**Background**

Our customer supplies equipment to builders of powder-coating booths. They need a six-axis jointed robot arm with a protective cover, which swings an electrostatic powder gun round hanging workpieces. Fine powder settles on everything, creeps into joints and can burn. Bare arms cost hours of cleaning.

**Goals**

- Carry 12 kg at the tool flange, with its centre up to 100 mm in front of the flange and 100 mm off its axis, over two shifts.
- Turn the first three axes at 148°/s and the three wrist axes at 222°/s.
- Bring the wrist centre 1,500 mm from the vertical axis, and turn ±150° about that axis.
- Return to a taught point within 0.5 mm, and keep the position count through a power cut.
- Let a fitter change the cover without dismantling the arm, the powder hose without opening the cover, and a motor without dismantling its joint.

**Constraints**

- Tool face: ISO 9409-1-50-4-M6. The gun is bought: 46 mm across, 560 mm long, 100 kV. Its powder hose is 14 mm outside.
- Some builders mount the arm on M12 floor anchors on a 450 mm square, others on a pedestal with M16 threads on a 380 mm square.
- At most 280 kg complete, lifted in by crane.
- Mechanical stops on the first three axes must end a runaway at full speed (ISO 10218-1).
- Every outer surface that can charge must have under 100 megohms to earth.
- The builder's cabinet, with 200 V servo amplifiers, plugs in at the foot.
- 200 arms a year, at a making cost under €18,000 without gun and cabinet.
- The maker has a general shop for turning, milling, gear cutting, sheet work, welding, moulding and painting. Suppliers offer castings, forgings, extrusions, heat treatment, grinding, circuit boards and sewn goods.

The designer's answer:

**1. What 12 kg asks of each joint**

The payload's centre lies up to √(247² + 100²) = 266 mm from the wrist centre, with 147 mm from wrist centre to flange. I take 700 mm from shoulder to elbow, and 800 mm along the forearm with a 115 mm rise, so the wrist is 808 mm from the elbow. With the shoulder 150 mm ahead of the waist axis, the wrist centre reaches 150 + 700 + 808 = 1,658 mm.

Holding torque with the arm stretched level, against the continuous drive rating:

- Shoulder: 12 × 9.81 × 1.774 = 209 N m, plus about 440 N m for the links (estimated masses). That is 650 of 780 N m.
- Elbow: 12 × 9.81 × 1.07 = 126 N m, plus about 80 N m. That is 206 of 400 N m.
- Forearm roll and wrist bend: 12 × 9.81 × 0.266 = 31 N m each, plus a few for the wrist itself, of 76 and 60 N m.
- Flange roll: 12 × 9.81 × 0.1 = 12 of 30 N m.
- Waist: no weight to hold. With about 117 kg m² at full stretch (estimated), 900 N m gives 7.7 rad/s², so full speed takes 0.3 s.

**2. Reducers for half a millimetre**

One arc minute at the shoulder moves the tool 1,774 × 0.00029 = 0.5 mm. Worm boxes and ordinary planetary boxes have several, so they lose. I buy cycloidal reducers for axes 1 to 3 (980, 784 and 412 N m) and strain wave gearboxes for axes 4 to 6 (118, 63 and 34 N m). Their own output bearings carry the links; at axis 5 a ball bearing on the far side helps.

At 3,000 rpm and 121:1, shoulder and elbow turn at 149°/s. The waist has a 24:78 gear pair before a 36.75:1 hollow reducer, 119:1 in all.

**3. One lower arm, on one side**

A parallel link would bring the elbow's motor and reducer down to the shoulder and save (7.0 + 9.3) × 9.81 × 0.7 = 112 N m. The shoulder doesn't need that, and the link would add bearings in the dust and a place to pinch the cover. A single box arm on the right leaves the harness a free side.

The arm is 116 × 62 mm near mid-length with 8 mm walls, a section modulus of about 63 cm³. The shoulder's peak of 1,950 N m gives 31 MPa, and a blow on the shoulder's stop, 60 kN × 0.15 m, at most 143 MPa. Beside a vent, 20 mm from the middle, that makes 143 × 20/58 × 3 = 148 MPa. Cast A356-T6 yields at about 165 MPa and so takes that, and iron of the same shape would weigh 2.7 times as much.

**4. Wrist motors behind the elbow**

In the wrist, a 400 W motor would stand out 145 mm behind its flange, with its cables crossing the forearm's roll beside a 100 kV gun. So the three small motors sit behind the elbow and drive through spur pairs in an oil bath.

All three pinions have 37 teeth of module 1.25. Their tips measure 48.75 mm and pass the motor's 50 mm pilot, so each motor comes out with its pinion. With 38 teeth they would measure 50 mm and stick.

Two concentric shafts, 20 and 10 mm, run to mitre gears in the wrist at about 3,000 rpm. The inner one would whirl at about 2,300 rpm between its end bearings, 725 mm apart. A bronze bush near the middle ties it to the stiffer outer shaft, and together they whirl at about 5,000 rpm.

The price is coupling: motors 5 and 6 must also turn when the joints before them do, and the controller has to cancel it.

**5. Twelve cables through a turning waist**

An outside loop would sweep the foot of the cover through ±165°. The harness therefore rises through the waist, in a fixed steel tube with a 47 mm acetal liner. About a metre hangs free, so the twist stays near 165° per metre. Clips hold the harness on both sides of each joint that it passes.

**6. Stopping a runaway**

Shoulder and elbow have 40 and 28 mm posts of 42CrMo4 in polyurethane buffers. At 60 kN and a 19.5 mm lever, the large post sees 187 MPa.

A waist stop that stays rigid would pass more force to the reducer. I use a 32 mm pin of S355 that bends. It yields at 32³/6 × 345 / 60 = 31 kN, while the drive's peak gives only 2,200/0.16 = 14 kN. A runaway of ½ × 117 × 2.58² = 390 J bends it while the waist runs on some 8°. Then one cheap pin is changed.

**7. Two ways to stand**

The base takes the pedestal's M16 screws on 380 mm. For floor anchors it stands on a 510 mm square, 20 mm steel plate with holes on 450 mm, where an anchor's centre is 19 mm clear of the foot. A blow on the shoulder's stop tilts the arm with up to 60 kN × 0.15 m = 9,000 N m and pulls the worst anchor with 9,000/(√2 × 0.45) = 14 kN.

**8. A cover that bends and drains charge**

Rigid shells need gaps at the elbow, and moulded bellows need large tools for 200 sets. I choose 0.5 mm coated polyester with a carbon grid, sewn in five sections. Hook-and-loop closures open it from end to end, so it wraps round the finished arm. Earth leads bond skirt, shoulder bag and hood; the sleeves are sewn to them.

**9. The powder hose stays outside**

The shafts fill the forearm's middle, and a hose inside would mean opening the cover. Hose, air tube, gun cable and earth lead run outside it, clipped to the floor plate, to two posts that reach through the cloth, and to the gun's adapter.

**10. Processes at 200 a year**

- The cost aim favours sand casting for the seven housings and links. The lower arm alone would need a 37 kg block, and its closed box can't be milled from outside. Castings get 1.5° of draft and 3 mm of stock on machined faces.
- Base and turret are ductile iron: cheap, stiff and near the waist axis. The five castings beyond the shoulder are A356-T6.
- Spur gears are hobbed from 16MnCr5, case-hardened and ground. Mitre gears are bought, as their cutters would not pay.
- Most shafts, tubes and flanges are turned; sheet lids, plates and gaskets are laser cut.
- Motors, reducers, bearings, seals, sockets and gun are bought.

**Assembly**

1. Join reducer 1, stop dog, turret and base; add the cable tube from below.
2. Build the elbow with its reducer and motor.
3. Build forearm, shafts and wrist on the elbow's lid, choosing shims for the mitre gears. Join it to the elbow and fit the wrist motors from behind.
4. Bolt the waist to the floor plate; add motor 1, reducer 2 with its motor, lower arm and upper arm.
5. Fit the harness, fill with grease and oil, and zero each axis by its notches.
6. Fit the gun, wrap the cover, then clip the gun's lines.

**Service**

Each motor leaves after two plugs and four screws; the elbow's must also be freed from the hood's strap. Its brake leaves with it, so the link must be propped first, and the elbow's oil drained for a wrist motor. The encoders' cell has its own cover in the base.

**Check**

- 12 kg, two shifts: met on holding torque at every axis; the tightest is the shoulder, 650 of 780 N m. Heat under the cloth and the reducers' life are to be tested.
- Speed: met, 148 and 222°/s.
- Reach: met, 1,658 mm at the shoulder's 88° limit.
- Waist: met, ±165°.
- Return within 0.5 mm: to be tested. Catalogues allow cycloidal reducers about one arc minute of lost motion, at the waist 1,924 × 0.00029 = 0.56 mm, so taught points may have to be approached from one side.
- Count through a power cut: to be tested; a cell feeds the encoders.
- Cover change: met without dismantling the arm, but the gun's lines must come off both posts and out of a sewn loop.
- Hose change with the cover shut: met.
- Motor change: met.
- Tool face, gun, hose and cabinet plugs: met, with four M6 on a 50 mm circle, a 46 mm cradle, a 14 mm hose line and two sockets at the foot.
- Floor anchors: met for their pattern; each must be rated for the 14 kN of a stop's blow.
- Pedestal: met for the base's screws, but the gun lines' couplings and first clip sit on the floor plate, so the pedestal needs threads for them.
- Mass: met, 245 kg estimated; the crane takes it by eyebolts in the four feet, before the cover goes on.
- Runaway stops: to be tested at waist and elbow, but not met at the shoulder, whose stop can tilt the bearings of reducer 1 with 9,000 N m; catalogues list about 4,900 N m for a moment at this size. Before release the shoulder's stops must become blocks that crush well under 4,900/0.15 = 33 kN, but above the (1,950 + 650)/0.15 = 17 kN of drive and weight; a pin has no room to bend in the narrow gap between turret and arm. The longer overrun has to be worked out against harness and cover. The elbow's blow, up to 32 kN × 0.135 m = 4,320 N m, runs back into reducer 2, whose size is listed with about 3,920 N m for a moment: its share has to be worked out too, and the elbow's stops made softer if it is more.
- Under 100 megohms: to be tested on the cloth. Its loop tapes, valance, straps and hose keeper, and the outsides of the gun's lines, are specified without a conductive grade and must change to one.
- €18,000: not costed; the parts list has to be priced before release. Sand castings, bought mitre gears and the bending pin serve it.

Weak spots: the gun's lines have only about 40 mm to spare between the posts, and how far they allow the last axis to roll is to be tested; the controller's ±360° must then come down to that. The wrist's drive cheek holds by screw friction, 4 × 9 kN × 0.15 = 5.4 kN against 130/0.0735 = 1.8 kN at the drive's peak; its one dowel is there to clock it. The motors have no dust-explosion rating, and the powder round them can burn. Before release, motors, plugs, sockets and the encoders' cell must be replaced by ones with a rating for the dust zone that the builder's assessment names, which may change their seats and will weigh on the €18,000. The model has neither this change nor the shoulder's crushing blocks yet: it still has the unrated parts, and the shoulder's post in its polyurethane buffers.

design.py (build123d, millimetres) builds the pieces and their assembly, and ends with product, the parts list, where each made piece names the folder of its shop programs. Part 1 of 5:

FILE: design.py
"""Six-axis powder spraying arm in a red dust suit. The arm reaches along +y; each link has x forward, y to its left and z up."""
import functools
from bisect import bisect
from collections import namedtuple
from itertools import accumulate
from math import acos, asin, atan2, cos, degrees, dist, exp, hypot, pi, radians, sin, sqrt, tan

from build123d import *


# ---------------------------------------------------------------- Axes
PLATE_T = 20
SHOULDER_X, SHOULDER_Z = 150, 450  # axis 2 from axis 1 and from the floor
ARM_L = 700  # axis 2 to axis 3
ELBOW_RISE = 115  # axis 3 to axis 4
FORE_L = 800  # axis 3 to the wrist centre, along axis 4
WRIST_L = 147  # wrist centre to the tool flange
POSE = {"waist": -10, "shoulder": 0, "elbow": 26, "forearm": 34, "wrist": -30, "flange": -41}  # from each axis's own zero
LIMITS = {"waist": (-165, 165), "shoulder": (-58, 88), "elbow": (-85, 85), "forearm": (-175, 175), "wrist": (-122.5, 122.5), "flange": (-360, 360)}

TURRET = Rot(0, 0, 90)
BASE = TURRET * Rot(0, 0, -POSE["waist"])
SHOULDER = TURRET * Pos(SHOULDER_X, 0, SHOULDER_Z)
ARM = SHOULDER * Rot(0, POSE["shoulder"], 0)
ELBOW = ARM * Pos(0, 0, ARM_L) * Rot(0, POSE["elbow"], 0)
FOREARM = ELBOW * Pos(FORE_L, 0, ELBOW_RISE) * Rot(POSE["forearm"], 0, 0)
WRIST = FOREARM * Rot(0, POSE["wrist"], 0)
TOOL = WRIST * Pos(WRIST_L, 0, 0) * Rot(POSE["flange"], 0, 0)

# ---------------------------------------------------------------- Features that many pieces share
UP = (Align.CENTER, Align.CENTER, Align.MIN)
WAY = {"+X": (1, 0, 0), "-X": (-1, 0, 0), "+Y": (0, 1, 0), "-Y": (0, -1, 0), "+Z": (0, 0, 1), "-Z": (0, 0, -1)}
FACING = {"+X": Rot(0, 90, 0), "-X": Rot(0, -90, 0), "+Y": Rot(-90, 0, 0), "-Y": Rot(90, 0, 0), "+Z": Rot(0, 0, 0), "-Z": Rot(180, 0, 0)}  # turns a piece's z that way
PITCH = {3: 0.5, 4: 0.7, 5: 0.8, 6: 1, 8: 1.25, 10: 1.5, 12: 1.75, 16: 2}
CLEAR = {3: 3.4, 4: 4.5, 5: 5.5, 6: 6.6, 8: 9, 10: 11, 12: 13.5, 16: 18}
SINK = {5: 10, 6: 11, 8: 15, 10: 18}  # counterbores for cap screws
LEAD_IN = 0.5  # chamfer on seats, spigots and shaft ends
EDGE_BREAK = 0.5  # on the cut edges of a piece that is too large to tumble
PLAY = 0.04  # taken off a spigot or shaft that slips into an H7 bore
PRESS = 0.03  # added to one that is pressed in
TIGHT, TIGHT_10 = 0.012, 0.008  # added to a shaft under a bearing (k5), or taken off the bore round it (N6); the same on a shaft of 10
STOCK = 3  # on the machined faces of castings
DRAFT, BLEND = 1.5, 4  # of castings: degrees, and the radius where a boss meets a wall
# The five aluminium castings are solution treated and aged to T6 in the foundry, before they are machined; this has no step of its own
KEYS = {10: (3, 1.8, 1.4), 14: (5, 3, 2.3), 20: (5, 1.8, 1.4), 22: (6, 3.5, 2.8)}  # DIN 6885, by shaft: width, depth in the shaft, depth in the hub
KEY_GAP = 0.2  # over a key's back
KEYWAY_D10 = 0.06  # added to a pinion's keyway, so that it slides over any motor's key; the end screw clamps the pinion to the shaft's shoulder, which leaves no backlash
BEARINGS = {"6000": (10, 26, 8), "6900": (10, 22, 6), "6804": (20, 32, 7), "6806": (30, 42, 7)}
PLUG_M, PLUG_PITCH, PLUG_L = 10, 1, 8  # DIN 908 M10 x 1 plugs, to fill and to drain
FLUSH_PLUG_M = 8  # DIN 906 M8 x 1 plugs in the wrist
LINK_DOWEL_D, LINK_DOWEL_L, DOWEL_SLIP = 6, 16, 0.03  # a dowel is pressed into one piece and slips into the next
DOWEL_FLOAT = 1  # where a pilot or another dowel already locates the next piece, it stands in a slot, and may lie this much nearer to that or further
MARK_W, MARK_DEPTH, MARK_L = 2, 1, 6  # at an axis's zero, a blade gauge drops into a notch in one link's rim and one in the reducer's case, which is dowelled to the other link
EYE_M, EYE_THREAD, EYE_FACE = 12, 24, 32  # threads for DIN 580 eyebolts of 340 kg each, which come out before the suit goes on
MESH_SHIM_T = 0.5  # the shims that set the mitre gears are chosen from 0.3 to 0.8

Holes = namedtuple("Holes", "name kind d depth way places pitch along", defaults=[None, None])  # kind: drill, tap, tap through, ream, seat (H7), recess or slot; way: where their mouths look; along: how a slot runs
Mark = namedtuple("Mark", "way rim")  # a zero notch along x: where its face looks, and where it crosses the rim


def at(point, way="+Z", turn=0):
    return Pos(*point) * FACING[way] * Rot(0, 0, turn)


def polar(r, angle):
    return r * cos(radians(angle)), r * sin(radians(angle))


def circle_of(frame, pcd, count, first=0, z=0):
    """The points of a bolt circle about the frame's z."""
    return [tuple((frame * Pos(*polar(pcd / 2, first + 360 * k / count), z)).position) for k in range(count)]


def shifted(points, way, by):
    return [tuple(Vector(p) + Vector(WAY[way]) * by) for p in points]


def stepped(start, *steps, inside=False, edge=LEAD_IN):
    """A turned outline (r, z) from start through (diameter, end) steps, with a lead-in on every edge that stands out."""
    points, way = [], -1 if inside else 1
    for k, (d, end) in enumerate(steps):
        falls = [min(edge, way * (d - steps[n][0]) / 2 - 0.2) if 0 <= n < len(steps) else edge for n in (k - 1, k + 1)]
        points += [(d / 2 - way * falls[0], start), (d / 2, start + falls[0])] if falls[0] > 0 else [(d / 2, start)]
        points += [(d / 2, end - falls[1]), (d / 2 - way * falls[1], end)] if falls[1] > 0 else [(d / 2, end)]
        start = end
    return points


def turned(outside, inside=None, rounds=0):
    """The solid between two outlines (r, z) about z; rounds blends the corners of a cast outline."""
    with BuildPart() as piece:
        with BuildSketch(Plane.XZ) as profile:
            Polygon(*outside, *(inside or [(0, outside[0][1]), (0, outside[-1][1])])[::-1], align=None)
            if rounds:
                fillet([v for v in profile.vertices() if v.X > 0.1 and outside[0][1] + 0.1 < v.Y < outside[-1][1] - 0.1], rounds)
        revolve(axis=Axis.Z)
    return piece.part


def sleeve(outer, inner, z0, z1):
    return turned([(outer / 2, z0), (outer / 2, z1)], inner and [(inner / 2, z0), (inner / 2, z1)])


def hull(circles, grow=0):
    """The outline round circles (x, y, r) that are listed anticlockwise."""
    circles = [(x, y, r + grow) for x, y, r in circles]
    leave = [degrees(atan2(b[1] - a[1], b[0] - a[0]) - acos((a[2] - b[2]) / hypot(b[0] - a[0], b[1] - a[1]))) for a, b in zip(circles, circles[1:] + circles[:1])]
    on = lambda c, angle: Vector(c[0], c[1]) + Vector(*polar(c[2], angle))
    edges = []
    for k, c in enumerate(circles):
        edges.append(Edge.make_three_point_arc(on(c, leave[k - 1]), on(c, leave[k - 1] + (leave[k] - leave[k - 1]) % 360 / 2), on(c, leave[k])))
        edges.append(Edge.make_line(on(c, leave[k]), on(circles[(k + 1) % len(circles)], leave[k])))
    return Face(Wire(edges))


def drafted(plane, circles, front, back=0):
    """A cast boss round these circles: it runs front along the plane's normal and back against it, with draft from the plane."""
    with BuildPart() as boss:
        for reach in filter(None, (front, -back)):
            extrude(plane * hull(circles), abs(reach), dir=plane.z_dir * (reach / abs(reach)), taper=DRAFT)
    return boss.part


def leaning(pull, axis, start, end, reach=200):
    """The room between two ends of a casting, which lean in from the parting at pull = 0."""
    lean, u, v = reach * tan(radians(DRAFT)), Vector(WAY["+" + axis]), Vector(WAY["+" + pull])
    with BuildPart() as room:
        with BuildSketch(Plane((0, 0, 0), x_dir=u, z_dir=u.cross(v))):
            Polygon((start, 0), (start + lean, -reach), (end - lean, -reach), (end, 0), (end - lean, reach), (start + lean, reach), align=None)
        extrude(amount=400, both=True)
    return room.part


def hole_outline(holes):
    """Radius against depth. A blind thread ends in a core hole three pitches deeper."""
    r, pitch = holes.d / 2, holes.pitch or PITCH.get(holes.d)
    mouth = [(r, 0)] if holes.kind not in ("seat", "ream") else [(r, -LEAD_IN), (r + LEAD_IN, 0)]
    core = [(r - pitch / 2, -holes.depth - 3 * pitch), (r - pitch / 2, -holes.depth)] if holes.kind == "tap" else []
    return core + [(r, -holes.depth)] + mouth


def slot_plane(slot):
    return Plane(slot.places[0], x_dir=slot.along, z_dir=WAY[slot.way])


def slot_room(slot):
    with BuildPart() as room:
        for width, depth, taper in ((slot.d, slot.depth, 0), (slot.d + 2 * LEAD_IN, 2 * LEAD_IN, 45)):  # the slot and its lead-in
            with BuildSketch(slot_plane(slot)):
                SlotCenterToCenter(2 * DOWEL_FLOAT, width)
            extrude(amount=-depth, taper=taper)
    return room.part


def cut_holes(table):
    for holes in table:
        if holes.kind == "slot":
            add(slot_room(holes), mode=Mode.SUBTRACT)
        else:
            cutter = turned(hole_outline(holes))
            add([at(p, holes.way) * cutter for p in holes.places], mode=Mode.SUBTRACT)


def dowel_holes(way, points, slip=0):
    return Holes("dowels", "ream", LINK_DOWEL_D + slip, LINK_DOWEL_L / 2 + 1, way, points)


def dowel_slot(name, d, depth, way, point, toward):
    return Holes(name, "slot", d + DOWEL_SLIP, depth, way, [point], along=tuple(Vector(toward) - Vector(point)))


def eye_holes(way, points, sunk, through=0):
    """Threads for eyebolts, under spot faces that lie sunk below these points; through is the thickness that is left, if the tap passes it."""
    return [Holes("spot faces for eyebolts", "recess", EYE_FACE, sunk, way, points), Holes("eyebolts", "tap through" if through else "tap", EYE_M, through or EYE_THREAD, way, shifted(points, way, -sunk))]


def cut_mark(mark):
    with BuildSketch(Plane(mark.rim, x_dir=(1, 0, 0), z_dir=WAY[mark.way])) as notch:
        SlotCenterToCenter(2 * MARK_L, MARK_W)
    extrude(notch.sketch, -MARK_DEPTH, mode=Mode.SUBTRACT)


def face_off(way, point, d=1600):
    """Machines away what stands beyond the point, within a circle of diameter d."""
    with Locations(at(point, way)):
        Cylinder(d / 2, 120, align=UP, mode=Mode.SUBTRACT)


def spur_outline(module, teeth):
    """Involute teeth of 20 degrees, with one tooth on +x."""
    pitch_r, base_r = module * teeth / 2, module * teeth / 2 * cos(radians(20))
    involute = lambda r: degrees(tan(a := acos(min(base_r / r, 1))) - a)
    half = lambda r: degrees((pi / 2 - BACKLASH) * module / 2 / pitch_r) + involute(pitch_r) - involute(r)
    radii = pitch_r - 1.25 * module, pitch_r, pitch_r + module
    edges = []
    for k in range(teeth):
        flank = lambda side, n=k: [Vector(*polar(r, 360 * n / teeth + side * half(r))) for r in radii]
        rise, fall = flank(-1), flank(1)
        edges += [Edge.make_three_point_arc(*rise), Edge.make_line(rise[2], fall[2]), Edge.make_three_point_arc(*fall[::-1]), Edge.make_line(fall[0], flank(-1, k + 1)[0])]
    return Face(Wire(edges))


BACKLASH = 0.06  # of the module, off each tooth
Gear = namedtuple("Gear", "module teeth z0 z1 outside inside key holes groove ease", defaults=[None, (), None, 0])  # teeth from z0 to z1; outlines of the blank; the keyed shaft's size; an O-ring's groove; more width in the keyway


def tip_d(module, teeth):
    return module * (teeth + 2)


def make_gear(gear):
    with BuildPart() as wheel:
        add(turned(gear.outside, gear.inside))
        with BuildSketch(Plane.XY.offset(gear.z0)):
            Circle(tip_d(gear.module, gear.teeth) / 2 + 1)
            add(spur_outline(gear.module, gear.teeth).scale(1.0002, about=(0, 0, 0)), mode=Mode.SUBTRACT)
        extrude(amount=gear.z1 - gear.z0, mode=Mode.SUBTRACT)
        if gear.key:
            Box(gear.key / 2 + KEYS[gear.key][2], KEYS[gear.key][0] + gear.ease, 600, align=(Align.MIN, Align.CENTER, Align.CENTER), mode=Mode.SUBTRACT)
        if gear.groove:
            add(sleeve(tip_d(gear.module, gear.teeth), *gear.groove), mode=Mode.SUBTRACT)
        cut_holes(gear.holes)
    return wheel.part


def key_bar(shaft, length, z, slack=0.0):
    """A round-ended parallel key on +x of a shaft along z."""
    width, sunk, proud = KEYS[shaft]
    with BuildPart() as key:
        with BuildSketch(Plane.YZ.offset(shaft / 2 - sunk)):
            with Locations((0, z)):
                SlotOverall(length - slack, width - slack, rotation=90)
        extrude(amount=sunk + proud - KEY_GAP)
    return key.part


# ---------------------------------------------------------------- Bought units, all
Motor = namedtuple("Motor", "name frame spigot boss pcd screw flange shaft reach end_screw stack brake cap rated peak grams")
MOTOR_2K = Motor("AC servo motor 200 V 2 kW, 130 frame, 24 V brake, absolute encoder, thermal protector", 130, 110, 6, 145, 8, 14, 22, 55, 8, 118, 44, 33, 9.5, 28, 9800)
MOTOR_1K = Motor("AC servo motor 200 V 1 kW, 130 frame, 24 V brake, absolute encoder, thermal protector", 130, 110, 6, 145, 8, 14, 22, 55, 8, 84, 44, 33, 4.8, 14, 7000)
MOTOR_400 = Motor("AC servo motor 200 V 400 W, 60 frame, 24 V brake, absolute encoder, thermal protector", 60, 50, 3, 70, 5, 8, 14, 30, 5, 80, 40, 25, 1.27, 3.8, 1700)
MOTOR_200 = Motor("AC servo motor 200 V 200 W, 60 frame, 24 V brake, absolute encoder, thermal protector", 60, 50, 3, 70, 5, 8, 14, 30, 5, 55, 40, 25, 0.64, 1.9, 1300)
MOTOR = {1: MOTOR_2K, 2: MOTOR_2K, 3: MOTOR_1K, 4: MOTOR_400, 5: MOTOR_400, 6: MOTOR_200}  # each is ordered with its shaft seal
SPIGOT_CORD, SQUEEZED = {130: 2, 60: 1}, 0.8  # the O-ring round a motor's spigot, by frame, and what is left of its cord under the flange
SOCKET_L = 8
Plug = namedtuple("Plug", "thread body high reach")  # an angled plug: its cable leaves along +x, reach from the socket's axis
PLUGS = {(130, "power"): Plug(27, 32, 22, 38), (130, "encoder"): Plug(17, 21, 16, 26), (60, "power"): Plug(15, 19, 15, 22), (60, "encoder"): Plug(12, 15, 14, 18)}
PLUG_AMPS = {(130, "power"): 46, (60, "power"): 13}


def shoulder_z(m):
    return m.boss + 0.5


def socket_at(m, kind):
    """Where a socket stands on the motor's +x side: power and brake on the brake's barrel, the encoder's on the cap."""
    return at((m.frame / 2 - 1, 0, -m.stack - m.brake / 2 + 4) if kind == "power" else (0.36 * m.frame, 0, -m.stack - m.brake - m.cap / 2), "+X")


def spigot_recess(m):
    """Diameter and depth of the recess for the spigot's O-ring."""
    return m.spigot + 2.6 * SPIGOT_CORD[m.frame], SQUEEZED * SPIGOT_CORD[m.frame]


def motor_bearing_z(m):
    return -m.flange, -m.stack


@functools.cache
def make_motor_case(m):
    """The flange face is z = 0, and the shaft points along +z."""
    back, bore = -m.stack - m.brake, 0.86 * m.frame
    with BuildPart() as case:
        with BuildSketch():
            RectangleRounded(m.frame, m.frame, m.frame / 10)
            with PolarLocations(m.pcd / 2, 4, 45):
                Circle(CLEAR[m.screw] / 2, mode=Mode.SUBTRACT)
        extrude(amount=-m.flange)
        with BuildSketch():
            RegularPolygon(m.frame / 2 - 1, 8, major_radius=False, rotation=22.5)
        extrude(amount=back)
        add(turned(stepped(-1, (m.spigot - PLAY, m.boss))))
        add(turned(stepped(back - m.cap, (0.72 * m.frame, back + 3), edge=2)))
        for kind in ("power", "encoder"):
            with Locations(socket_at(m, kind) * Pos(0, 0, -3)):
                Cylinder(PLUGS[m.frame, kind].thread / 2, SOCKET_L + 3, align=UP)
        rooms = [(0.55 * m.frame, back - m.cap + 3, back), (bore, back + 3, -m.stack - 4), (bore, -m.stack + m.flange, -m.flange - 2), (m.shaft + 8, back, m.boss)]
        add([sleeve(d, 0, z0, z1) for d, z0, z1 in rooms + [(2.4 * m.shaft, z, z + 0.7 * m.flange) for z in motor_bearing_z(m)]], mode=Mode.SUBTRACT)
    return case.part


@functools.cache
def make_motor_stator(m):
    z0, z1 = -m.stack + m.flange + 2, -m.flange - 4
    with BuildPart() as stator:
        add(sleeve(0.86 * m.frame, 0.5 * m.frame, z0 + 6, z1 - 6))
        add(sleeve(0.78 * m.frame, 0.56 * m.frame, z0, z1))  # winding heads
    return stator.part


@functools.cache
def make_motor_rotor(m):
    with BuildPart() as rotor:
        add(turned(stepped(-m.stack - m.brake - m.cap / 2, (m.shaft / 2, -m.stack - m.brake + 2), (m.shaft + 5, shoulder_z(m)), (m.shaft - PLAY, m.reach))))
        add(sleeve(0.5 * m.frame - 1.2, 0, -m.stack + m.flange + 8, -m.flange - 10))  # magnets
        add(sleeve(0.66 * m.frame, 0, -m.stack - 11, -m.stack - 7))  # brake disc
        add(key_bar(m.shaft, 0.65 * m.reach, 0.58 * m.reach, PLAY))
        cut_holes([Holes("end", "drill", m.end_screw, 2.6 * m.end_screw, "+Z", [(0, 0, m.reach)])])
    return rotor.part


def make_motor_bearing(m):
    return sleeve(2.4 * m.shaft, m.shaft + 5.06, 0, 0.7 * m.flange)


def make_motor_brake(m):
    return sleeve(0.8 * m.frame, m.shaft + 9, -m.stack - m.brake + 3, -m.stack - 11.3)


def make_motor_encoder(m):
    return sleeve(0.48 * m.frame, m.shaft / 2 + 0.6, -m.stack - m.brake - 0.7 * m.cap, -m.stack - m.brake)


@functools.cache
def make_plug(p):
    with BuildPart() as plug:
        add(turned(stepped(0, (p.body, SOCKET_L + 1), (p.body - 3, p.high + p.body / 2 - 2))))
        add(at((0, 0, p.high), "+X") * turned(stepped(0, (p.body - 7, p.reach - 7), (p.body - 5, p.reach))))
        Cylinder(p.thread / 2, SOCKET_L, align=UP, mode=Mode.SUBTRACT)
    return plug.part


Cyclo = namedtuple("Cyclo", "name od pilot length under seat pcd count screw out out_pcd out_count out_screw bore ratio grams dowel dowel_gaps")  # the last: which gaps between the flange screws have a dowel
CYCLO = {1: Cyclo("cycloidal reducer, hollow, size 100C, 36.75 to 1, 980 N m", 250, 199, 72, 25, 47, 226, 14, 10, 160, 132, 9, 12, 73, 36.75, 19500, 12, (6, 8)),
         2: Cyclo("cycloidal reducer, size 80E, 121 to 1, 784 N m", 222, 190, 75, 21, 43, 204, 16, 8, 160, 132, 12, 10, 42, 121, 13100, 6, (0,)),
         3: Cyclo("cycloidal reducer, size 40E, 121 to 1, 412 N m", 190, 160, 65, 17, 35, 175, 16, 8, 130, 100, 10, 10, 42, 121, 9300, 6, (0,))}
CYCLO_PROUD, CYCLO_PILOT, CYCLO_THREAD = 6, 4, 22  # the carrier stands out of the case, and sinks into its link
CYCLO_BEARING_W, CYCLO_TO_MOTOR, RING_CORD = 12, 38, 2.5
DRAW_BOLT = 34  # from the back of the case to the head of the screw that holds the input gear on its motor
SUN_D, SUN_T, SUN_PCD, SUN_BORE = 96, 9, 80, 63  # flange of the hollow sun gear of reducer 1
CRANK_ROOM_D, CRANK_PCD, CRANK_FLOOR = 20, 88, 10  # grease passes through reducer 1 beside its three cranks
DOWEL_PROUD, DOWEL_OVER, DOWEL_FREE = 1.5, 0.01, 0.5  # a dowel is pressed into each reducer's case and stands this many diameters out of it; it is over its size (m6); room in a hole that it only passes


def cyclo_bearing_z(c):
    return CYCLO_PROUD + 7, c.length - CYCLO_BEARING_W


def flange_points(c, frame, z):
    return circle_of(frame, c.pcd, c.count, 180 / c.count, z)


def dowel_points(c, frame, z):
    return [circle_of(frame, c.pcd, c.count, 0, z)[k] for k in c.dowel_gaps]


def case_dowel_slot(n, c, frame, way, z):
    """The pilot centres a reducer, and its first dowel clocks it in a slot that runs toward the axis."""
    return dowel_slot(f"slot for the dowel of reducer {n}", c.dowel, DOWEL_PROUD * c.dowel + 1, way, dowel_points(c, frame, z)[0], (frame * Pos(0, 0, z)).position)


def output_points(c, frame, z):
    return circle_of(frame, c.out_pcd, c.out_count, 0, z)


def make_cyclo_case(c):
    """The carrier's face is z = 0, and the input lies toward +z."""
    with BuildPart() as case:
        add(turned(stepped(CYCLO_PROUD, (c.pilot - PLAY, c.under), (c.od, c.seat), (c.pilot - PLAY, c.length), edge=1), [(c.out / 2 + 0.3, CYCLO_PROUD), (c.out / 2 + 0.3, c.length)]))
        add([sleeve(c.out + 18, 0, z, z + CYCLO_BEARING_W) for z in cyclo_bearing_z(c)], mode=Mode.SUBTRACT)
        add(sleeve(c.pilot + 2, c.pilot - 4, c.seat + 2, c.seat + 5.4), mode=Mode.SUBTRACT)  # O-ring groove
        cut_holes([Holes("flange", "drill", CLEAR[c.screw], c.seat - c.under, "+Z", flange_points(c, Pos(), c.seat)),
                   Holes("dowels", "ream", c.dowel, c.seat - c.under, "+Z", dowel_points(c, Pos(), c.seat))])
        cut_mark(Mark("-Z", (c.pilot / 2, 0, CYCLO_PROUD)))
    return case.part


def make_cyclo_bearing(c):
    return sleeve(c.out + 18, c.out + 0.02, 0, CYCLO_BEARING_W)


def make_cyclo_carrier(c):
    """Output flange, the two cycloid discs and the hold flange, as one; lobes, needles and cranks are not drawn."""
    low, high = cyclo_bearing_z(c)[0] + CYCLO_BEARING_W, cyclo_bearing_z(c)[1]
    with BuildPart() as carrier:
        add(turned(stepped(0, (c.out - PLAY, c.length - 1)), [(c.bore / 2, 0), (c.bore / 2, c.length - 1)] if c.bore > 50 else [(0, 0), (0, 10), (c.bore / 2, 10), (c.bore / 2, c.length - 1)]))
        add([sleeve(c.out + 2, c.bore + 24, z - 0.7, z + 0.7) for z in (low + 1, (low + high) / 2, high - 1)], mode=Mode.SUBTRACT)
        if c.bore > 50:
            add(sleeve(c.bore + 6.4, 0, 29.9, 38.1), mode=Mode.SUBTRACT)
            cut_holes([Holes("cranks", "drill", CRANK_ROOM_D, c.length - CRANK_FLOOR, "+Z", circle_of(Pos(), CRANK_PCD, 3, 60, c.length))])
        cut_holes([Holes("output", "drill", c.out_screw, CYCLO_THREAD, "-Z", output_points(c, Pos(), 0))])
    return carrier.part


def make_cyclo_input(c):
    with BuildPart() as gear:
        if c.bore > 50:
            add(turned(stepped(30, (c.bore + 6, 38), (c.bore - 0.08, c.length + 1), (SUN_D - PLAY, c.length + SUN_T)), [(SUN_BORE / 2, 30), (SUN_BORE / 2, c.length + SUN_T)]))
            cut_holes([Holes("gear", "drill", 6, SUN_T - 1, "+Z", circle_of(Pos(), SUN_PCD, 6, 0, c.length + SUN_T))])
        else:
            m, top = MOTOR_2K, c.length + CYCLO_TO_MOTOR - shoulder_z(MOTOR_2K)
            add(turned(stepped(10.3, (24, 30), (c.bore - 0.2, top)), stepped(10.3, (14, c.length - DRAW_BOLT), (CLEAR[m.end_screw], top), edge=0)))
            with Locations((0, 0, top - m.reach + 5)):
                Cylinder(m.shaft / 2, m.reach, align=UP, mode=Mode.SUBTRACT)
                Box(m.shaft / 2 + KEYS[m.shaft][2], KEYS[m.shaft][0], m.reach, align=(Align.MIN, Align.CENTER, Align.MIN), mode=Mode.SUBTRACT)
    return gear.part


Wave = namedtuple("Wave", "name od flange pcd count screw pilot depth body high out out_pcd out_count out_screw shaft grams dowel dowel_gaps", defaults=[4, (0,)])
WAVE = {4: Wave("strain wave gearbox 147 x 60 with a 36 through bore, 80 to 1, 118 N m", 147, 11, 132, 12, 5, 115, 32, 115, 25, 97, 72, 12, 5, 44, 3100),
        5: Wave("strain wave gearbox 107 x 42 with an input shaft, 80 to 1, 63 N m", 107, 10, 96, 10, 5, 67, 6, 86, 36, 63, 46, 8, 6, 20, 1500),
        6: Wave("strain wave gearbox 93 x 46 with an input shaft, 80 to 1, 34 N m", 93, 9, 82, 8, 5, 56, 6, 72, 40, 56, 21, 6, 5, 10, 980)}
WAVE_RATIO, WAVE_PROUD, WAVE_PILOT, WAVE_THREAD = 80, 4, 3, 10
HOLLOW_BORE, HOLLOW_END_D, HOLLOW_END, HOLLOW_PCD = 36, 54, 39.5, 45  # input end of reducer 4


def make_wave_housing(w):
    """The flange seats on z = 0; the output looks along +z."""
    with BuildPart() as housing:
        add(turned(stepped(-w.depth, (w.pilot - PLAY, 0), (w.od, w.flange), (w.body, w.high - WAVE_PROUD))))
        add([sleeve(w.out + 0.06, 0, 2, w.high), sleeve(w.shaft + 6.2, 0, -w.depth, 2)], mode=Mode.SUBTRACT)
        cut_holes([Holes("flange", "drill", CLEAR[w.screw], w.flange, "+Z", flange_points(w, Pos(), w.flange)), Holes("dowel", "ream", w.dowel, w.flange, "-Z", dowel_points(w, Pos(), 0))])
        cut_mark(Mark("+Z", (-w.body / 2, 0, w.high - WAVE_PROUD)))
    return housing.part


def make_wave_output(w):
    with BuildPart() as output:
        add(turned(stepped(2.2, (w.out - PLAY, w.high))))
        add(sleeve(w.shaft + 0.4, 0, 0, w.high) if w is WAVE[4] else sleeve(w.out - 7.6, 0, 0, w.high - WAVE_THREAD - 4), mode=Mode.SUBTRACT)
        cut_holes([Holes("output", "drill", w.out_screw, WAVE_THREAD, "+Z", output_points(w, Pos(), w.high))])
    return output.part


def make_wave_input(w):
    """The wave generator on its shaft: hollow with six threads for axis 4, with a key seat for axis 5, with a cross hole for axis 6."""
    with BuildPart() as shaft:
        if w is WAVE[4]:
            add(turned(stepped(-HOLLOW_END, (HOLLOW_END_D - PLAY, -w.depth - 0.4), (w.shaft + 6, 1.8), (w.shaft, w.high - 1)), [(HOLLOW_BORE / 2, -HOLLOW_END), (HOLLOW_BORE / 2, w.high - 1)]))
            cut_holes([Holes("wheel", "drill", 4, 7, "-Z", circle_of(Pos(), HOLLOW_PCD, 6, 0, -HOLLOW_END))])
        else:
            gear, apex = (BIG_MITRE, -HEAD_SEAT) if w is WAVE[5] else (SMALL_MITRE, CROSS_X - BODY_SEAT)
            tip, shoulder = (apex + gear.back + 0.5, apex + gear.end + MESH_SHIM_T) if w is WAVE[5] else (apex + gear.front + 1, apex + gear.end)
            add(turned(stepped(tip, (w.shaft - 0.02, shoulder), (w.shaft + 6, 4), (w.out - 8, w.high - WAVE_THREAD - 8))))
            if w is WAVE[5]:
                add(key_bar(w.shaft, SHAFT_KEY_L, apex + MITRE_KEY_Z), mode=Mode.SUBTRACT)
            else:
                with Locations((0, 0, apex + gear.fix)):
                    Cylinder(PIN_D / 2, 30, rotation=(0, 90, 0), mode=Mode.SUBTRACT)
    return shaft.part


Mitre = namedtuple("Mitre", "name module teeth face bore hub front back fix end")  # the last four are measured from the apex: faces, set screw or pin, end of the hub
BIG_MITRE = Mitre("mitre gear m1.25, 32 teeth, hardened, bore 20 with keyway", 1.25, 32, 8, 20, 30, 15.5, 22.5, 28, 37)
SMALL_MITRE = Mitre("mitre gear m1, 24 teeth, hardened, bore 10", 1, 24, 5, 10, 16, 9.5, 14, 18, 22)
PIN_D, SET_SCREW = 3, 4
SHAFT_KEY_L, MITRE_KEY_Z, MITRE_COLLAR_L = 10, 30, 2  # a key drives each large mitre gear, and the set screw bears on the key


@functools.cache
def make_mitre(g):
    """The apex is the origin, the hub lies toward +z, and one tooth stands on +x."""
    cone = g.module * g.teeth / sqrt(2)
    spot = lambda rise, share=1: ((cone + rise) * share / sqrt(2), (cone - rise) * share / sqrt(2))  # (r, z) on the back cone, rise above the pitch circle
    toe, root = 1 - g.face / cone, -1.25 * g.module
    outside = [spot(g.module, toe), spot(g.module), (spot(root)[0] - (g.back - spot(root)[1]), g.back), (g.hub / 2, g.back)]
    outside += [(g.hub / 2, g.end - MITRE_COLLAR_L), (g.bore / 2 + 1.9, g.end - MITRE_COLLAR_L), (g.bore / 2 + 1.9, g.end)] if g is BIG_MITRE else [(g.hub / 2, g.end - 1), (g.hub / 2 - 1, g.end)]
    inside = [(spot(root, toe)[0] - (g.front - spot(root, toe)[1]), g.front), (g.bore / 2, g.front), (g.bore / 2, g.end)]
    gap = lambda rise: g.module * (pi / 4 + BACKLASH / 2) + rise * tan(radians(20)) + rise * abs(rise) * 0.9 / cone * (rise > 0)
    rim = [(spot(rise), side * gap(rise)) for side, rises in ((1, (root, 0, 1.3 * g.module)), (-1, (1.3 * g.module, 0, root))) for rise in rises]
    cutter = Solid.make_loft([Wire.make_polygon([Vector(r, y, z) * share for (r, z), y in rim]) for share in (toe - 0.08, 1.06)], ruled=True)
    with BuildPart() as gear:
        add(turned(outside, inside))
        add([Rot(0, 0, 360 * (k + 0.5) / g.teeth) * cutter for k in range(g.teeth)], mode=Mode.SUBTRACT)
        if g is BIG_MITRE:
            width, _, proud = KEYS[g.bore]
            Box(g.bore / 2 + proud, width, g.end, align=(Align.MIN, Align.CENTER, Align.MIN), mode=Mode.SUBTRACT)
            with Locations((0, 0, g.end - MITRE_COLLAR_L)):
                Box(g.hub, width, MITRE_COLLAR_L, align=(Align.MIN, Align.CENTER, Align.MIN), mode=Mode.SUBTRACT)
        cut_holes([Holes("fixing", "drill", *((SET_SCREW, g.hub / 2) if g is BIG_MITRE else (PIN_D, g.hub)), "+X", [(g.hub / 2, 0, g.fix)])])
    return gear.part


CAP_HEADS = {3: (5.5, 2.5), 4: (7, 3), 5: (8.5, 4), 6: (10, 5), 8: (13, 6), 10: (16, 8), 12: (18, 10), 16: (24, 14)}  # ISO 4762: head, key
BUTTON_HEADS = {3: (5.7, 2), 4: (7.6, 2.5), 5: (9.5, 3), 6: (10.5, 4), 8: (14, 5)}  # ISO 7380


@functools.cache
def make_screw(standard, d, length):
    head, key = CAP_HEADS[d] if standard == "ISO4762" else BUTTON_HEADS[d] if standard == "ISO7380" else (0, d / 2)
    top = {"ISO4762": [(head / 2, 0), (head / 2, 0.9 * d), (head / 2 - 0.08 * d, d)], "ISO7380": [(head / 2, 0), (head / 2, 0.1 * d), (0.4 * d, 0.55 * d)], "ISO4026": []}[standard]
    with BuildPart() as screw:
        add(turned([(0.38 * d, -length), (d / 2, 0.12 * d - length), (d / 2, 0), *top]))
        with BuildSketch(Plane.XY.offset(top[-1][1] if top else 0)):
            RegularPolygon(key / 2, 6, major_radius=False)
        extrude(amount=-0.45 * d, mode=Mode.SUBTRACT)
    return screw.part


def make_cone_screw(d, length, tip):
    """A set screw with a 90 degree point, which is cut off at the diameter tip."""
    with BuildPart() as screw:
        add(make_screw("ISO4026", d, length))
        add(turned([(tip / 2, -length), (tip / 2 + length, 0)]), mode=Mode.INTERSECT)
    return screw.part


def make_headed(d, length, head, high, key):
    """A screw plug's head and thread."""
    with BuildPart() as screw:
        add(turned(stepped(-length, (d, 0), (head, high))))
        with BuildSketch(Plane.XY.offset(high)):
            RegularPolygon(key / 2, 6, major_radius=False)
        extrude(amount=-0.7 * high, mode=Mode.SUBTRACT)
    return screw.part


def make_pillar(d, flats, length, stud):
    """A hexagon spacer on z = 0, with a stud below and a thread in its top."""
    with BuildPart() as pillar:
        with BuildSketch():
            RegularPolygon(flats / 2, 6, major_radius=False)
        extrude(amount=length)
        add(turned(stepped(-stud, (d, 1))))
        cut_holes([Holes("thread", "drill", d, stud, "+Z", [(0, 0, length)])])
    return pillar.part


def make_bearing_ring(name, outer):
    bore, od, width = BEARINGS[name]
    parting = bore + 0.316 * (od - bore)
    return sleeve(od, parting + 0.1, 0, width) if outer else sleeve(parting, bore, 0, width)


def make_needle_cup(bore, od, width):
    return turned(stepped(0, (od + 0.045, width), edge=0.2), stepped(0, (bore + 1, 0.6), (od - 1, width - 0.6), (bore + 1, width), edge=0))


def make_dowel(d, length):
    return turned(stepped(0, (d, length), edge=d / 10))


def make_o_ring(bore, cord):
    with BuildPart() as ring:
        with BuildSketch(Plane.XZ):
            with Locations(((bore + cord) / 2, 0)):
                RegularPolygon(cord / 2, 8, major_radius=False, rotation=22.5)  # round cord
        revolve(axis=Axis.Z)
    return ring.part


def make_split_ring(outer, inner, thick):
    with BuildPart() as clip:
        add(sleeve(outer, inner, 0, thick))
        Box(outer, 3, 10, align=(Align.MAX, Align.CENTER, Align.CENTER), mode=Mode.SUBTRACT)
    return clip.part


TERMINAL_T, TERMINAL_END, SERRATED_T = 0.8, (17.8, 0, 2.5), 0.6


@functools.cache
def make_terminal():
    """A crimped ring terminal for an M5 screw; its lead leaves along +x."""
    with BuildPart() as terminal:
        extrude(hull([(0, 0, 4.75), (7.3, 0, 2)]), TERMINAL_T, dir=(0, 0, 1))
        Cylinder(2.65, 2 * TERMINAL_T, mode=Mode.SUBTRACT)
        with Locations(at(TERMINAL_END, "-X")):
            Cylinder(2.45, 10.5, align=UP)
    return terminal.part


CLIP_D, CLIP_W, CLIP_T, CLIP_REACH, CLIP_M = 26, 15, 2.5, 24, 6


def clip_reach(d):
    return CLIP_REACH + (d - CLIP_D) / 2


@functools.cache
def make_clip(d=CLIP_D):
    """A rubber-lined P-clip: its screw stands at the origin, and the harness runs along y."""
    with BuildPart() as clip:
        with BuildSketch(Plane.XZ):
            with Locations((clip_reach(d), d / 2 + CLIP_T)):
                Circle(d / 2 + CLIP_T)
            Polygon((-CLIP_W / 2, 0), (clip_reach(d), 0), (clip_reach(d), CLIP_T), (-CLIP_W / 2, CLIP_T), align=None)
            with Locations((clip_reach(d), d / 2 + CLIP_T + 0.01)):
                Circle(d / 2, mode=Mode.SUBTRACT)
        extrude(amount=CLIP_W / 2, both=True)
        Cylinder(CLEAR[CLIP_M] / 2, 2 * CLIP_T, mode=Mode.SUBTRACT)
    return clip.part


# ---------------------------------------------------------------- Floor plate and base (heights from the floor)
PLATE_W, PLATE_CORNER, PLATE_HOLES, PLATE_HOLE_D = 510, 4, 450, 14  # for M12 floor anchors, with room for washer and socket beside the feet
FOOT_SQUARE, FOOT_R, FOOT_T, FOOT_M = 380, 30, 28, 16
BASE_Z, CARRIER_Z, BASE_TOP_T = PLATE_T, 160, 22  # mounting face, seat of reducer 1, wall under it
BASE_TOP = CARRIER_Z + CYCLO_PILOT
REDUCER_AT = {1: Pos(0, 0, CARRIER_Z)}
BELL = [(168, BASE_Z - STOCK), (166, 70), (146, 120), (110, 154), (94, BASE_TOP + STOCK)]
BELL_ROOM = [(157, BASE_Z - STOCK), (156, 68), (137, 114), (116, 135), (90, CARRIER_Z - BASE_TOP_T - STOCK)]
BOX_X, BOX_W, BOX_TOP = -205, 184, 126  # connector box
WINDOW_W, WINDOW_H, WINDOW_Z = 152, 64, 76
PANEL_W, PANEL_H, PANEL_T, GASKET_T = 180, 94, 4, 1
PANEL_SCREWS = [(y, z) for y in (-82, 0, 82) for z in (-40, 40)]
PANEL_AT = Plane((BOX_X - GASKET_T, 0, WINDOW_Z), x_dir=(0, -1, 0), z_dir=(-1, 0, 0)).location
Socket = namedtuple("Socket", "sold_as x y barrel flange thick pitch screw")  # with a square flange and four screws
SOCKETS = {"Power socket": Socket("keyed flange socket MS3102 40-10, 29 poles: 4 of 80 A, 9 of 46 A, 16 of 13 A, 500 V, sealed", -44, 0, 58, 70, 4, 55.6, 4),
           "Signal socket": Socket("keyed flange socket MIL-DTL-38999 15-35, 37 poles, sealed", 54, 12, 24, 31, 2, 24.6, 3)}
INLET_L = 16  # a socket or fitting reaches this far to each side of its seat
EARTH_STUD, EARTH_FACE, EARTH_SINK = (-175, -60, BOX_TOP), 12, 0.5  # in the casting, on a bare spot face
# The encoders' cell lies in a closed pocket on the base's right side, under a cover of its own, so that no live part is opened to change it
COVER_W, POCKET_W, POCKET_H, POCKET_DEPTH = 84, 56, 70, 39
COVER_SCREWS, LEAD_WAY, LEAD_WAY_D = [(x, z) for x in (-35, 35) for z in (-40, 40)], (18, 24), 8
COVER_AT = Rot(0, 0, 90) * PANEL_AT
BOARD_SIZE, BOARD_HOLES, BOARD_T, STANDOFF_L = (40, 58), [(-15, -24), (15, -24), (-15, 24), (15, 24)], 1.6, 8
BOARD_PLUG, HOLDER_HOLES, HOLDER_HOLE_D = (-15, -10), [(0, -8.5), (0, 8.5)], 3.2  # the cell holder is pinned through two holes
# The waist's stop is a pin of soft steel in front of the base. A runaway bends it, and it is then changed
# It yields at 31 kN and takes 390 J and the drive's peak torque in 8 degrees of the waist, with under 60 kN on the dog.
WAIST_STOP_R, WAIST_STOP_Z, STOP_PIN_D, STOP_PIN_SUNK, STOP_PIN_HIGH, STOP_PIN_BOSS = 160, 115, 32, 65, 83, 34
STOP_PAD_D, STOP_PAD_DEPTH, STOP_PIN_GROOVE, STOP_PIN_M = 42, 15, (29, -45, -39), 5  # a set screw in the groove keeps the pin in
STOP_SCREW_Z = WAIST_STOP_Z + sum(STOP_PIN_GROOVE[1:]) / 2
WAIST_BUFFER_D, WAIST_BUFFER_L = 50, 40
# A stop post stands in a bored seat, in a thick buffer; its screw only keeps it in. It takes a runaway at full speed and peak torque: 60 kN at the shoulder, 32 kN at the elbow
Post = namedtuple("Post", "d sunk high buffer boss screw")  # boss: radius of the casting round it; screw: its length
LARGE_POST, SMALL_POST = Post(40, 45, 36, 70, 34, 80), Post(28, 35, 28, 48, 27, 60)
POST_M, POST_SINK, POST_THREAD, OVERRUN = 8, 15, 16, 1.5  # the buffers meet OVERRUN degrees past the controller's limit
TUBE_OD, TUBE_ID, TUBE_FLANGE, TUBE_FLANGE_T, TUBE_PCD, TUBE_TOP = 60, 52, 98, 5, 86, 310  # guards the harness in axis 1 and keeps the grease from it
TUBE_Z, TUBE_WAY = CARRIER_Z - BASE_TOP_T, CYCLO[1].bore + 1
TUBE_SPIGOT, TUBE_GROOVE = 7, (TUBE_WAY - 2 * SQUEEZED * RING_CORD, 2, 5.15)  # its O-ring seals in the base's bore, under the drain
LINER_ID, LINER_COLLAR = 47, 4  # a plastic liner keeps the harness off the steel, and stands out at both ends
CARRIER_RING = 80  # an O-ring under reducer 1 keeps the grease from its screws
# Grease goes in at the turret's deck, down through reducer 1, and out by this drain over the connector box
DRAIN_X, DRAIN_Z, DRAIN_RIB_W, DRAIN_RIB_TOP, DRAIN_THREAD = -122, 151, 28, 162, 11
BASE_CLIP, BASE_CLIP_BOSS = (0, 112, 85), 11  # two clips under this boss hold the harness's fixed end
# A guard of two halves covers the sweep of the stop dog and carries the skirt. It stands on a pillar on each foot
GUARD_RADII, GUARD_Z, GUARD_T, GUARD_GAP = (135, 190), 206, 2.5, 1
PILLAR_R, PILLAR_M, PILLAR_FLATS, PILLAR_STUD, PILLAR_FACE = 182, 6, 10, 10, 16
BASE_EYE_R, FOOT_SINK = 233, 2  # the robot is lifted by an eyebolt in each foot; depth of the spot faces there
FOOT_FACE = BASE_Z + FOOT_T - FOOT_SINK
DOWEL_D, DOWEL_L, DOWEL_DEPTH = 10, 24, 14
BASE_MARK = Mark("+Z", (BELL[-1][0] + 2, 0, BASE_TOP))
# The gun's lines stay outside the arm. They are coupled at an angle on the floor plate's edge
ANGLE_W, ANGLE_T, ANGLE_L, ANGLE_AT = 50, 5, 150, Pos(236, 100, PLATE_T)
ANGLE_SCREWS, ANGLE_EARTH = [(9, y) for y in (17, 39)], (22, ANGLE_T, 30)
PLATE_CLIP = (245, 245, PLATE_T)  # takes their pull off the couplings
INLETS, INLET_Z = {"Gun socket": (50, 12, 17), "Powder bulkhead": (90, 16, 21), "Air bulkhead": (130, 12, 17)}, 30  # x, thread, flange
ANGLE_HOLES = [Holes("screws", "drill", CLEAR[6], ANGLE_T, "-Z", [(*p, 0) for p in ANGLE_SCREWS]),
               Holes("earth screw", "tap through", 5, ANGLE_T, "-Y", shifted([ANGLE_EARTH], "-Y", ANGLE_T)),
               *(Holes(name.lower(), "drill", thread + 0.5, ANGLE_T, "-Y", [(x, 0, INLET_Z)]) for name, (x, thread, _) in INLETS.items())]


def feet(z):
    return circle_of(Pos(), FOOT_SQUARE * sqrt(2), 4, 45, z)


def on_feet(r, z):
    return circle_of(Pos(), 2 * r, 4, 45, z)


def base_dowels(z):
    return [(side * 150, side * 150, z) for side in (1, -1)]


PLATE_DRILLING = [Holes("anchor bolts", "drill", PLATE_HOLE_D, PLATE_T, "+Z", circle_of(Pos(), PLATE_HOLES * sqrt(2), 4, 45, PLATE_T)),
                  Holes("base screws", "tap through", FOOT_M, PLATE_T, "+Z", feet(PLATE_T)), Holes("dowels", "ream", DOWEL_D, PLATE_T, "+Z", base_dowels(PLATE_T)),
                  Holes("coupling angle screws", "tap through", 6, PLATE_T, "+Z", [tuple((ANGLE_AT * Pos(*p)).position) for p in ANGLE_SCREWS]),
                  Holes("hose clip", "tap through", CLIP_M, PLATE_T, "+Z", [PLATE_CLIP])]
BASE_HOLES = [
    Holes("spot faces for the base screws", "recess", 36, FOOT_SINK, "+Z", feet(BASE_Z + FOOT_T)),
    Holes("base screws", "drill", CLEAR[FOOT_M], FOOT_T - FOOT_SINK, "+Z", feet(FOOT_FACE)),
    *eye_holes("+Z", on_feet(BASE_EYE_R, BASE_Z + FOOT_T), FOOT_SINK, FOOT_T - FOOT_SINK),
    Holes("spot faces for the pillars", "recess", PILLAR_FACE, FOOT_SINK, "+Z", on_feet(PILLAR_R, BASE_Z + FOOT_T)),
    Holes("pillars", "tap", PILLAR_M, PILLAR_STUD + 2, "+Z", on_feet(PILLAR_R, FOOT_FACE)),
    Holes("pilot of reducer 1", "seat", CYCLO[1].out, CYCLO_PILOT, "+Z", [(0, 0, BASE_TOP)]),
    Holes("O-ring under reducer 1", "recess", CARRIER_RING + 2 * RING_CORD, SQUEEZED * RING_CORD, "+Z", [(0, 0, CARRIER_Z)]),
    Holes("bore for the cable tube", "seat", TUBE_WAY, BASE_TOP_T, "-Z", [(0, 0, TUBE_Z)]),
    Holes("screws of reducer 1", "drill", CLEAR[CYCLO[1].out_screw], BASE_TOP_T, "+Z", output_points(CYCLO[1], Pos(), CARRIER_Z)),
    Holes("pad for the stop pin", "recess", STOP_PAD_D, STOP_PAD_DEPTH, "+Z", [(WAIST_STOP_R, 0, WAIST_STOP_Z + STOP_PAD_DEPTH)]),
    Holes("seat of the stop pin", "seat", STOP_PIN_D, STOP_PIN_SUNK, "+Z", [(WAIST_STOP_R, 0, WAIST_STOP_Z)]),
    Holes("spot face for the earth stud", "recess", EARTH_FACE, EARTH_SINK, "+Z", [EARTH_STUD]),
    Holes("earth stud", "tap", 5, 10, "+Z", shifted([EARTH_STUD], "-Z", EARTH_SINK)),
    Holes("face for the harness clips", "recess", 2 * BASE_CLIP_BOSS + 4, STOCK, "-Z", shifted([BASE_CLIP], "-Z", STOCK)),
    Holes("harness clips", "tap", CLIP_M, 13, "-Z", [BASE_CLIP]),
    Holes("face for the screw heads", "recess", 160, STOCK + 1, "-Z", [(0, 0, TUBE_Z - STOCK - 1)]),
    Holes("cable tube screws", "tap", 5, 11, "-Z", circle_of(Pos(), TUBE_PCD, 4, 45, TUBE_Z)),
    Holes("first dowel", "ream", DOWEL_D + DOWEL_SLIP, DOWEL_DEPTH, "-Z", base_dowels(BASE_Z)[:1]),
    dowel_slot("slot for the second dowel", DOWEL_D, DOWEL_DEPTH, "-Z", *base_dowels(BASE_Z)[::-1]),
    Holes("connector plate screws", "tap", 5, 12, "-X", [(BOX_X, y, WINDOW_Z + z) for y, z in PANEL_SCREWS]),
    Holes("battery cover screws", "tap", 5, 12, "-Y", [(x, BOX_X, WINDOW_Z + z) for x, z in COVER_SCREWS])]
BASE_PORTS = [Holes("drain", "drill", PLUG_M - PLUG_PITCH, 1 - DRAIN_X - TUBE_WAY / 2, "-X", [(DRAIN_X, 0, DRAIN_Z)]),
              Holes("drain plug", "tap", PLUG_M, DRAIN_THREAD, "-X", [(DRAIN_X, 0, DRAIN_Z)], PLUG_PITCH),
              Holes("stop pin screw", "tap through", STOP_PIN_M, STOP_PIN_BOSS - STOP_PIN_GROOVE[0] / 2, "+X", [(WAIST_STOP_R + STOP_PIN_BOSS, 0, STOP_SCREW_Z)]),
              Holes("way for the cell's lead", "drill", LEAD_WAY_D, 30, "-Y", [(LEAD_WAY[0], BOX_X + POCKET_DEPTH, WINDOW_Z + LEAD_WAY[1])])]


def make_floor_plate():
    with BuildPart() as plate:
        with BuildSketch():
            RectangleRounded(PLATE_W, PLATE_W, PLATE_CORNER)
        extrude(amount=PLATE_T)
        chamfer(plate.edges().group_by(Axis.Z)[-1], EDGE_BREAK)
        cut_holes([h._replace(kind="drill") for h in PLATE_DRILLING])
    return plate.part


def foot_outline(x, y):
    return [(x / 2, y / 2, 62), (x, y, FOOT_R)]


def rounded_box(x0, x1, width, r):
    """The corner circles of a box that lies along x."""
    return [(x0 + r, width / 2 - r, r), (x0 + r, r - width / 2, r), (x1 - r, r - width / 2, r), (x1 - r, width / 2 - r, r)]


def base_casting():
    parting = Plane.XY.offset(BASE_Z - STOCK)
    with BuildPart() as casting:
        add(turned(BELL, rounds=30))
        for x, y, _ in feet(0):
            add(drafted(parting, foot_outline(x, y), FOOT_T + STOCK))
            fillet(casting.edges(Select.NEW), 1.5 * BLEND)
        for turn, width in ((0, BOX_W), (90, COVER_W + 4)):
            add(Rot(0, 0, turn) * drafted(parting, rounded_box(BOX_X - STOCK - 4, -72, width + 8, 8), BOX_TOP - BASE_Z + STOCK))
        add(drafted(Plane.XY.offset(BOX_TOP), rounded_box(DRAIN_X, -72, DRAIN_RIB_W, BLEND), DRAIN_RIB_TOP - BOX_TOP))
        with BuildSketch(parting):
            with Locations((WAIST_STOP_R, 0)):
                Circle(STOP_PIN_BOSS)
        extrude(amount=WAIST_STOP_Z - BASE_Z + 2 * STOCK, taper=DRAFT)
    return casting.part


def base_cores(print_length=1):
    """The room in the bell with the window of the connector box, and the pocket for the cell."""
    with BuildPart() as core:
        add(turned([(BELL_ROOM[0][0], BELL_ROOM[0][1] - print_length), *BELL_ROOM[1:]], rounds=20))
        add(sleeve(TUBE_WAY - 2 * STOCK, 0, TUBE_Z - 10, BASE_TOP + STOCK + print_length))
        with BuildSketch(Plane.YZ.offset(-100)):
            with Locations((0, WINDOW_Z)):
                RectangleRounded(WINDOW_W, WINDOW_H, 8)
        extrude(amount=BOX_X + 100 - STOCK - 4 - print_length)
        add(Pos(WAIST_STOP_R, 0) * sleeve(2 * STOP_PIN_BOSS - 4, 0, WAIST_STOP_Z - STOP_PIN_SUNK - 10, TUBE_Z), mode=Mode.SUBTRACT)
        add(Pos(*BASE_CLIP) * turned([(BASE_CLIP_BOSS, -STOCK), (BASE_CLIP_BOSS + 4, TUBE_Z - BASE_CLIP[2])]), mode=Mode.SUBTRACT)
    with BuildPart() as pocket:
        with BuildSketch(Plane.XZ.offset(-BOX_X - POCKET_DEPTH)):
            with Locations((0, WINDOW_Z)):
                RectangleRounded(POCKET_W, POCKET_H, 8)
        extrude(amount=POCKET_DEPTH + STOCK + 4 + print_length)
    return [core.part, pocket.part]

def make_base():
    with BuildPart() as base:
        add(base_casting())
        add(base_cores(), mode=Mode.SUBTRACT)
        face_off("-Z", (0, 0, BASE_Z))
        face_off("+Z", (0, 0, BASE_TOP))
        with Locations(Pos(BOX_X, 0, 70), Pos(0, BOX_X, 70) * Rot(0, 0, 90)):
            Box(20, BOX_W + 30, 140, align=(Align.MAX, Align.CENTER, Align.CENTER), mode=Mode.SUBTRACT)
        cut_holes(BASE_HOLES + BASE_PORTS)
        cut_mark(BASE_MARK)
    return base.part


def make_guard():
    with BuildPart() as guard:
        with BuildSketch() as half:
            Circle(GUARD_RADII[1])
            Circle(GUARD_RADII[0], mode=Mode.SUBTRACT)
            split(bisect_by=Plane.YZ.offset(GUARD_GAP / 2))
            fillet(half.vertices().group_by(Axis.X)[0], 3)
            with Locations(*(polar(PILLAR_R, angle) for angle in (45, -45))):
                Circle(CLEAR[PILLAR_M] / 2, mode=Mode.SUBTRACT)
        extrude(amount=GUARD_T)
    return guard.part


def make_coupling_angle():
    with BuildPart() as angle:
        with BuildSketch(Plane.YZ):
            Rectangle(ANGLE_W, ANGLE_T, align=Align.MIN)
            Rectangle(ANGLE_T, ANGLE_W, align=Align.MIN)
        extrude(amount=ANGLE_L)
        cut_holes(ANGLE_HOLES)
    return angle.part


def socket_screws(s, frame, z):
    return circle_of(frame, s.pitch * sqrt(2), 4, 45, z)


PANEL_THREADS = [Holes(f"{name.lower()} screws", "tap through", s.screw, PANEL_T, "+Z", socket_screws(s, Pos(s.x, s.y), PANEL_T)) for name, s in SOCKETS.items()]


def make_panel(tapped=PANEL_THREADS):
    with BuildPart() as panel:
        with BuildSketch():
            RectangleRounded(PANEL_W, PANEL_H, 6)
            for points, d in [(PANEL_SCREWS, CLEAR[5]), *(([(s.x, s.y)], s.barrel + 0.4) for s in SOCKETS.values())]:
                with Locations(*points):
                    Circle(d / 2, mode=Mode.SUBTRACT)
        extrude(amount=PANEL_T)
        cut_holes(tapped)
    return panel.part


def make_battery_cover():
    with BuildPart() as cover:
        with BuildSketch():
            RectangleRounded(COVER_W, PANEL_H, 6)
            for points, d in ((COVER_SCREWS, CLEAR[5]), (BOARD_HOLES, CLEAR[3])):
                with Locations(*points):
                    Circle(d / 2, mode=Mode.SUBTRACT)
        extrude(amount=PANEL_T)
    return cover.part


def make_panel_gasket(width=PANEL_W, window=(WINDOW_W, WINDOW_H), screws=PANEL_SCREWS):
    with BuildPart() as gasket:
        with BuildSketch():
            RectangleRounded(width, PANEL_H, 6)
            RectangleRounded(*window, 8, mode=Mode.SUBTRACT)
            with Locations(*screws):
                Circle(CLEAR[5] / 2, mode=Mode.SUBTRACT)
        extrude(amount=GASKET_T)
    return gasket.part


def make_battery_gasket():
    return make_panel_gasket(COVER_W, (POCKET_W, POCKET_H), COVER_SCREWS)


def make_socket(s):
    """Its flange bears on z = 0."""
    with BuildPart() as socket:
        with BuildSketch():
            RectangleRounded(s.flange, s.flange, s.screw + 1)
        extrude(amount=s.thick)
        add(turned(stepped(-INLET_L, (s.barrel, INLET_L + s.thick))))
        add(sleeve(s.barrel - 5, 0, 6, INLET_L + s.thick), mode=Mode.SUBTRACT)
        with Locations((s.barrel / 2 - 2.5, 0, 11)):
            Box(2, 2, 10)
        cut_holes([Holes("screws", "drill", CLEAR[s.screw], s.thick, "+Z", socket_screws(s, Pos(), s.thick))])
    return socket.part


def make_inlet(name):
    """A keyed socket or a bulkhead fitting; its flange bears on z = 0."""
    _, thread, flange = INLETS[name]
    with BuildPart() as inlet:
        add(turned(stepped(-INLET_L, (thread, 0), (flange, 3), (thread, INLET_L))))
        add(sleeve(thread - 6, 0, -INLET_L if "bulkhead" in name else 6, INLET_L), mode=Mode.SUBTRACT)
        if "socket" in name:
            with Locations((thread / 2 - 3, 0, 11)):
                Box(2, 2, 10)
    return inlet.part


def make_nut(thread, flats, high):
    with BuildPart() as nut:
        with BuildSketch():
            RegularPolygon(flats / 2, 6, major_radius=False)
            Circle(thread / 2, mode=Mode.SUBTRACT)
        extrude(amount=high)
    return nut.part


def make_battery_board():
    with BuildPart() as board:
        with BuildSketch():
            Rectangle(*BOARD_SIZE)
            with Locations(*BOARD_HOLES):
                Circle(1.6, mode=Mode.SUBTRACT)
            with Locations(*HOLDER_HOLES):
                Circle(HOLDER_HOLE_D / 2, mode=Mode.SUBTRACT)
        extrude(amount=BOARD_T)
    return board.part


TUBE_L = TUBE_TOP - TUBE_Z
TUBE_OUTSIDE = stepped(-TUBE_FLANGE_T, (TUBE_FLANGE, 0), (TUBE_WAY - PLAY, TUBE_SPIGOT), (TUBE_OD, TUBE_L))
TUBE_INSIDE = stepped(-TUBE_FLANGE_T, (TUBE_ID, TUBE_L), inside=True)
LINER_OUTSIDE = stepped(-TUBE_FLANGE_T - LINER_COLLAR, (TUBE_ID - 0.8, TUBE_L - 20), (TUBE_ID + 0.1, TUBE_L), (TUBE_OD - 1, TUBE_L + LINER_COLLAR))
LINER_INSIDE = stepped(-TUBE_FLANGE_T - LINER_COLLAR, (LINER_ID, TUBE_L + LINER_COLLAR), inside=True, edge=1.5)
STOP_PIN_OUTSIDE = stepped(-STOP_PIN_SUNK, (STOP_PIN_D - PLAY, STOP_PIN_HIGH))
TUBE_HOLES = [Holes("screws", "drill", CLEAR[5], TUBE_FLANGE_T, "-Z", circle_of(Pos(), TUBE_PCD, 4, 45, -TUBE_FLANGE_T))]


def make_round(outside, inside, holes=(), mark=None):
    with BuildPart() as piece:
        add(turned(outside, inside))
        cut_holes(holes)
        if mark:
            cut_mark(mark)
    return piece.part


def post_outline(post):
    return stepped(-post.sunk, (post.d - PLAY, post.high))


def make_post(post):
    with BuildPart() as piece:
        add(turned(post_outline(post)))
        with Locations((0, 0, post.high)):
            CounterBoreHole(CLEAR[POST_M] / 2, SINK[POST_M] / 2, POST_SINK)
    return piece.part


def make_stop_pin():
    with BuildPart() as pin:
        add(turned(STOP_PIN_OUTSIDE))
        add(sleeve(STOP_PIN_D, *STOP_PIN_GROOVE), mode=Mode.SUBTRACT)
    return pin.part


def stop_angles(joint, post, r):
    """Where a housing's two posts stand, in degrees from the arm's post at the joint's zero; all three lie on the radius r."""
    beside = 2 * degrees(asin(post.buffer / 2 / r)) + OVERRUN
    return LIMITS[joint][1] + beside, LIMITS[joint][0] - beside


def make_cable_tube():
    with BuildPart() as tube:
        add(make_round(TUBE_OUTSIDE, TUBE_INSIDE, TUBE_HOLES))
        add(sleeve(TUBE_WAY, *TUBE_GROOVE), mode=Mode.SUBTRACT)
    return tube.part


# ---------------------------------------------------------------- Turret (heights from the floor)
DRUM_R, DRUM_Z, DECK_Z = 131, CARRIER_Z + CYCLO[1].seat, 304
WAIST_MODULE, WAIST_WHEEL, WAIST_PINION = 2, 78, 24
MOTOR_1_X = -WAIST_MODULE * (WAIST_WHEEL + WAIST_PINION) / 2
SUN_Z, CENTRE_GEAR_W = CARRIER_Z + CYCLO[1].length + SUN_T, 20
ARM_FACE = -87  # y of the lower arm's two flange faces
OUTPUT_Y = ARM_FACE - CYCLO_PILOT
SEAT_Y, MOTOR_Y = ({n: OUTPUT_Y + size(CYCLO[n]) for n in (2, 3)} for size in (lambda c: c.seat, lambda c: c.length + CYCLO_TO_MOTOR))
REDUCER_AT[2] = at((SHOULDER_X, OUTPUT_Y, SHOULDER_Z), "+Y")
MOTOR_AT = {1: at((MOTOR_1_X, 0, DECK_Z), "-Z", -90), 2: at((SHOULDER_X, MOTOR_Y[2], SHOULDER_Z), "-Y", 180)}
CHEEK_R, SHOULDER_STOP_R, SHOULDER_DOG, SHOULDER_LUG_FACE = 121, 150, 0, 96  # the arm's post stands SHOULDER_DOG degrees forward of the arm's middle
SHOULDER_STOPS = [(SHOULDER_X + x, SHOULDER_Z + z) for z, x in (polar(SHOULDER_STOP_R, SHOULDER_DOG + a) for a in stop_angles("shoulder", LARGE_POST, SHOULDER_STOP_R))]
POSTS, JOINT_CLIP = {2: LARGE_POST, 3: SMALL_POST}, {2: (30, MOTOR_Y[2], 445), 3: (-96, MOTOR_Y[3], 58)}
MOTORS_CLIP = (55, MOTOR_Y[2], 395)  # for the cables of motors 1 and 2
JOINT_EARTH = {2: (SHOULDER_X + 92, MOTOR_Y[2], SHOULDER_Z), 3: (-84, MOTOR_Y[3], -20)}  # on bare faces: the suit's earth leads end here
SEAL_OD, SEAL_W = 80, 8  # lip seal 60 x 80 x 8 on the cable tube
WAIST_PLUGS = [(0, side * 88, DECK_Z) for side in (1, -1)]  # one to fill, one to let the air out
ACROSS = Plane((0, 0, 0), x_dir=(1, 0, 0), z_dir=(0, -1, 0))  # the parting of turret and elbow: its x and y are x and z
MOTOR_WALL = 24  # between a reducer's room and its motor
DOG_T, DOG_TIP, DOG_ROOT, DOG_EYE, DOG_SINK = 20, 10, 22, 15, 11  # thickness, radii of the nose's two ends and round a screw, depth of the counterbores
HOSE_POST_AT = {2: (SHOULDER_X + 85, MOTOR_Y[2], SHOULDER_Z + 65), 3: (100, MOTOR_Y[3], 0)}  # beside axes 2 and 3, a post reaches through the suit and holds the gun's lines
HOSE_POST_D, HOSE_POST_L, HOSE_POST_M, HOSE_POST_THREAD, HOSE_STUD_L = 22, 235, 10, 18, 30
TURRET_EYE = (SHOULDER_X, 0, SHOULDER_Z + CHEEK_R)


def motor_points(n):
    return circle_of(MOTOR_AT[n], MOTOR[n].pcd, 4, 45)


def joint_plugs(n, x, z):
    return [(x, MOTOR_Y[n], z + side * 73) for side in (1, -1)]


def motor_seat(n, depth, way, point):
    """The recess for a motor's O-ring."""
    d, sunk = spigot_recess(MOTOR[n])
    return [Holes(f"O-ring of motor {n}", "recess", d, sunk, way, [point]), Holes(f"pilot of motor {n}", "seat", MOTOR[n].spigot, depth - sunk, way, shifted([point], way, -sunk))]
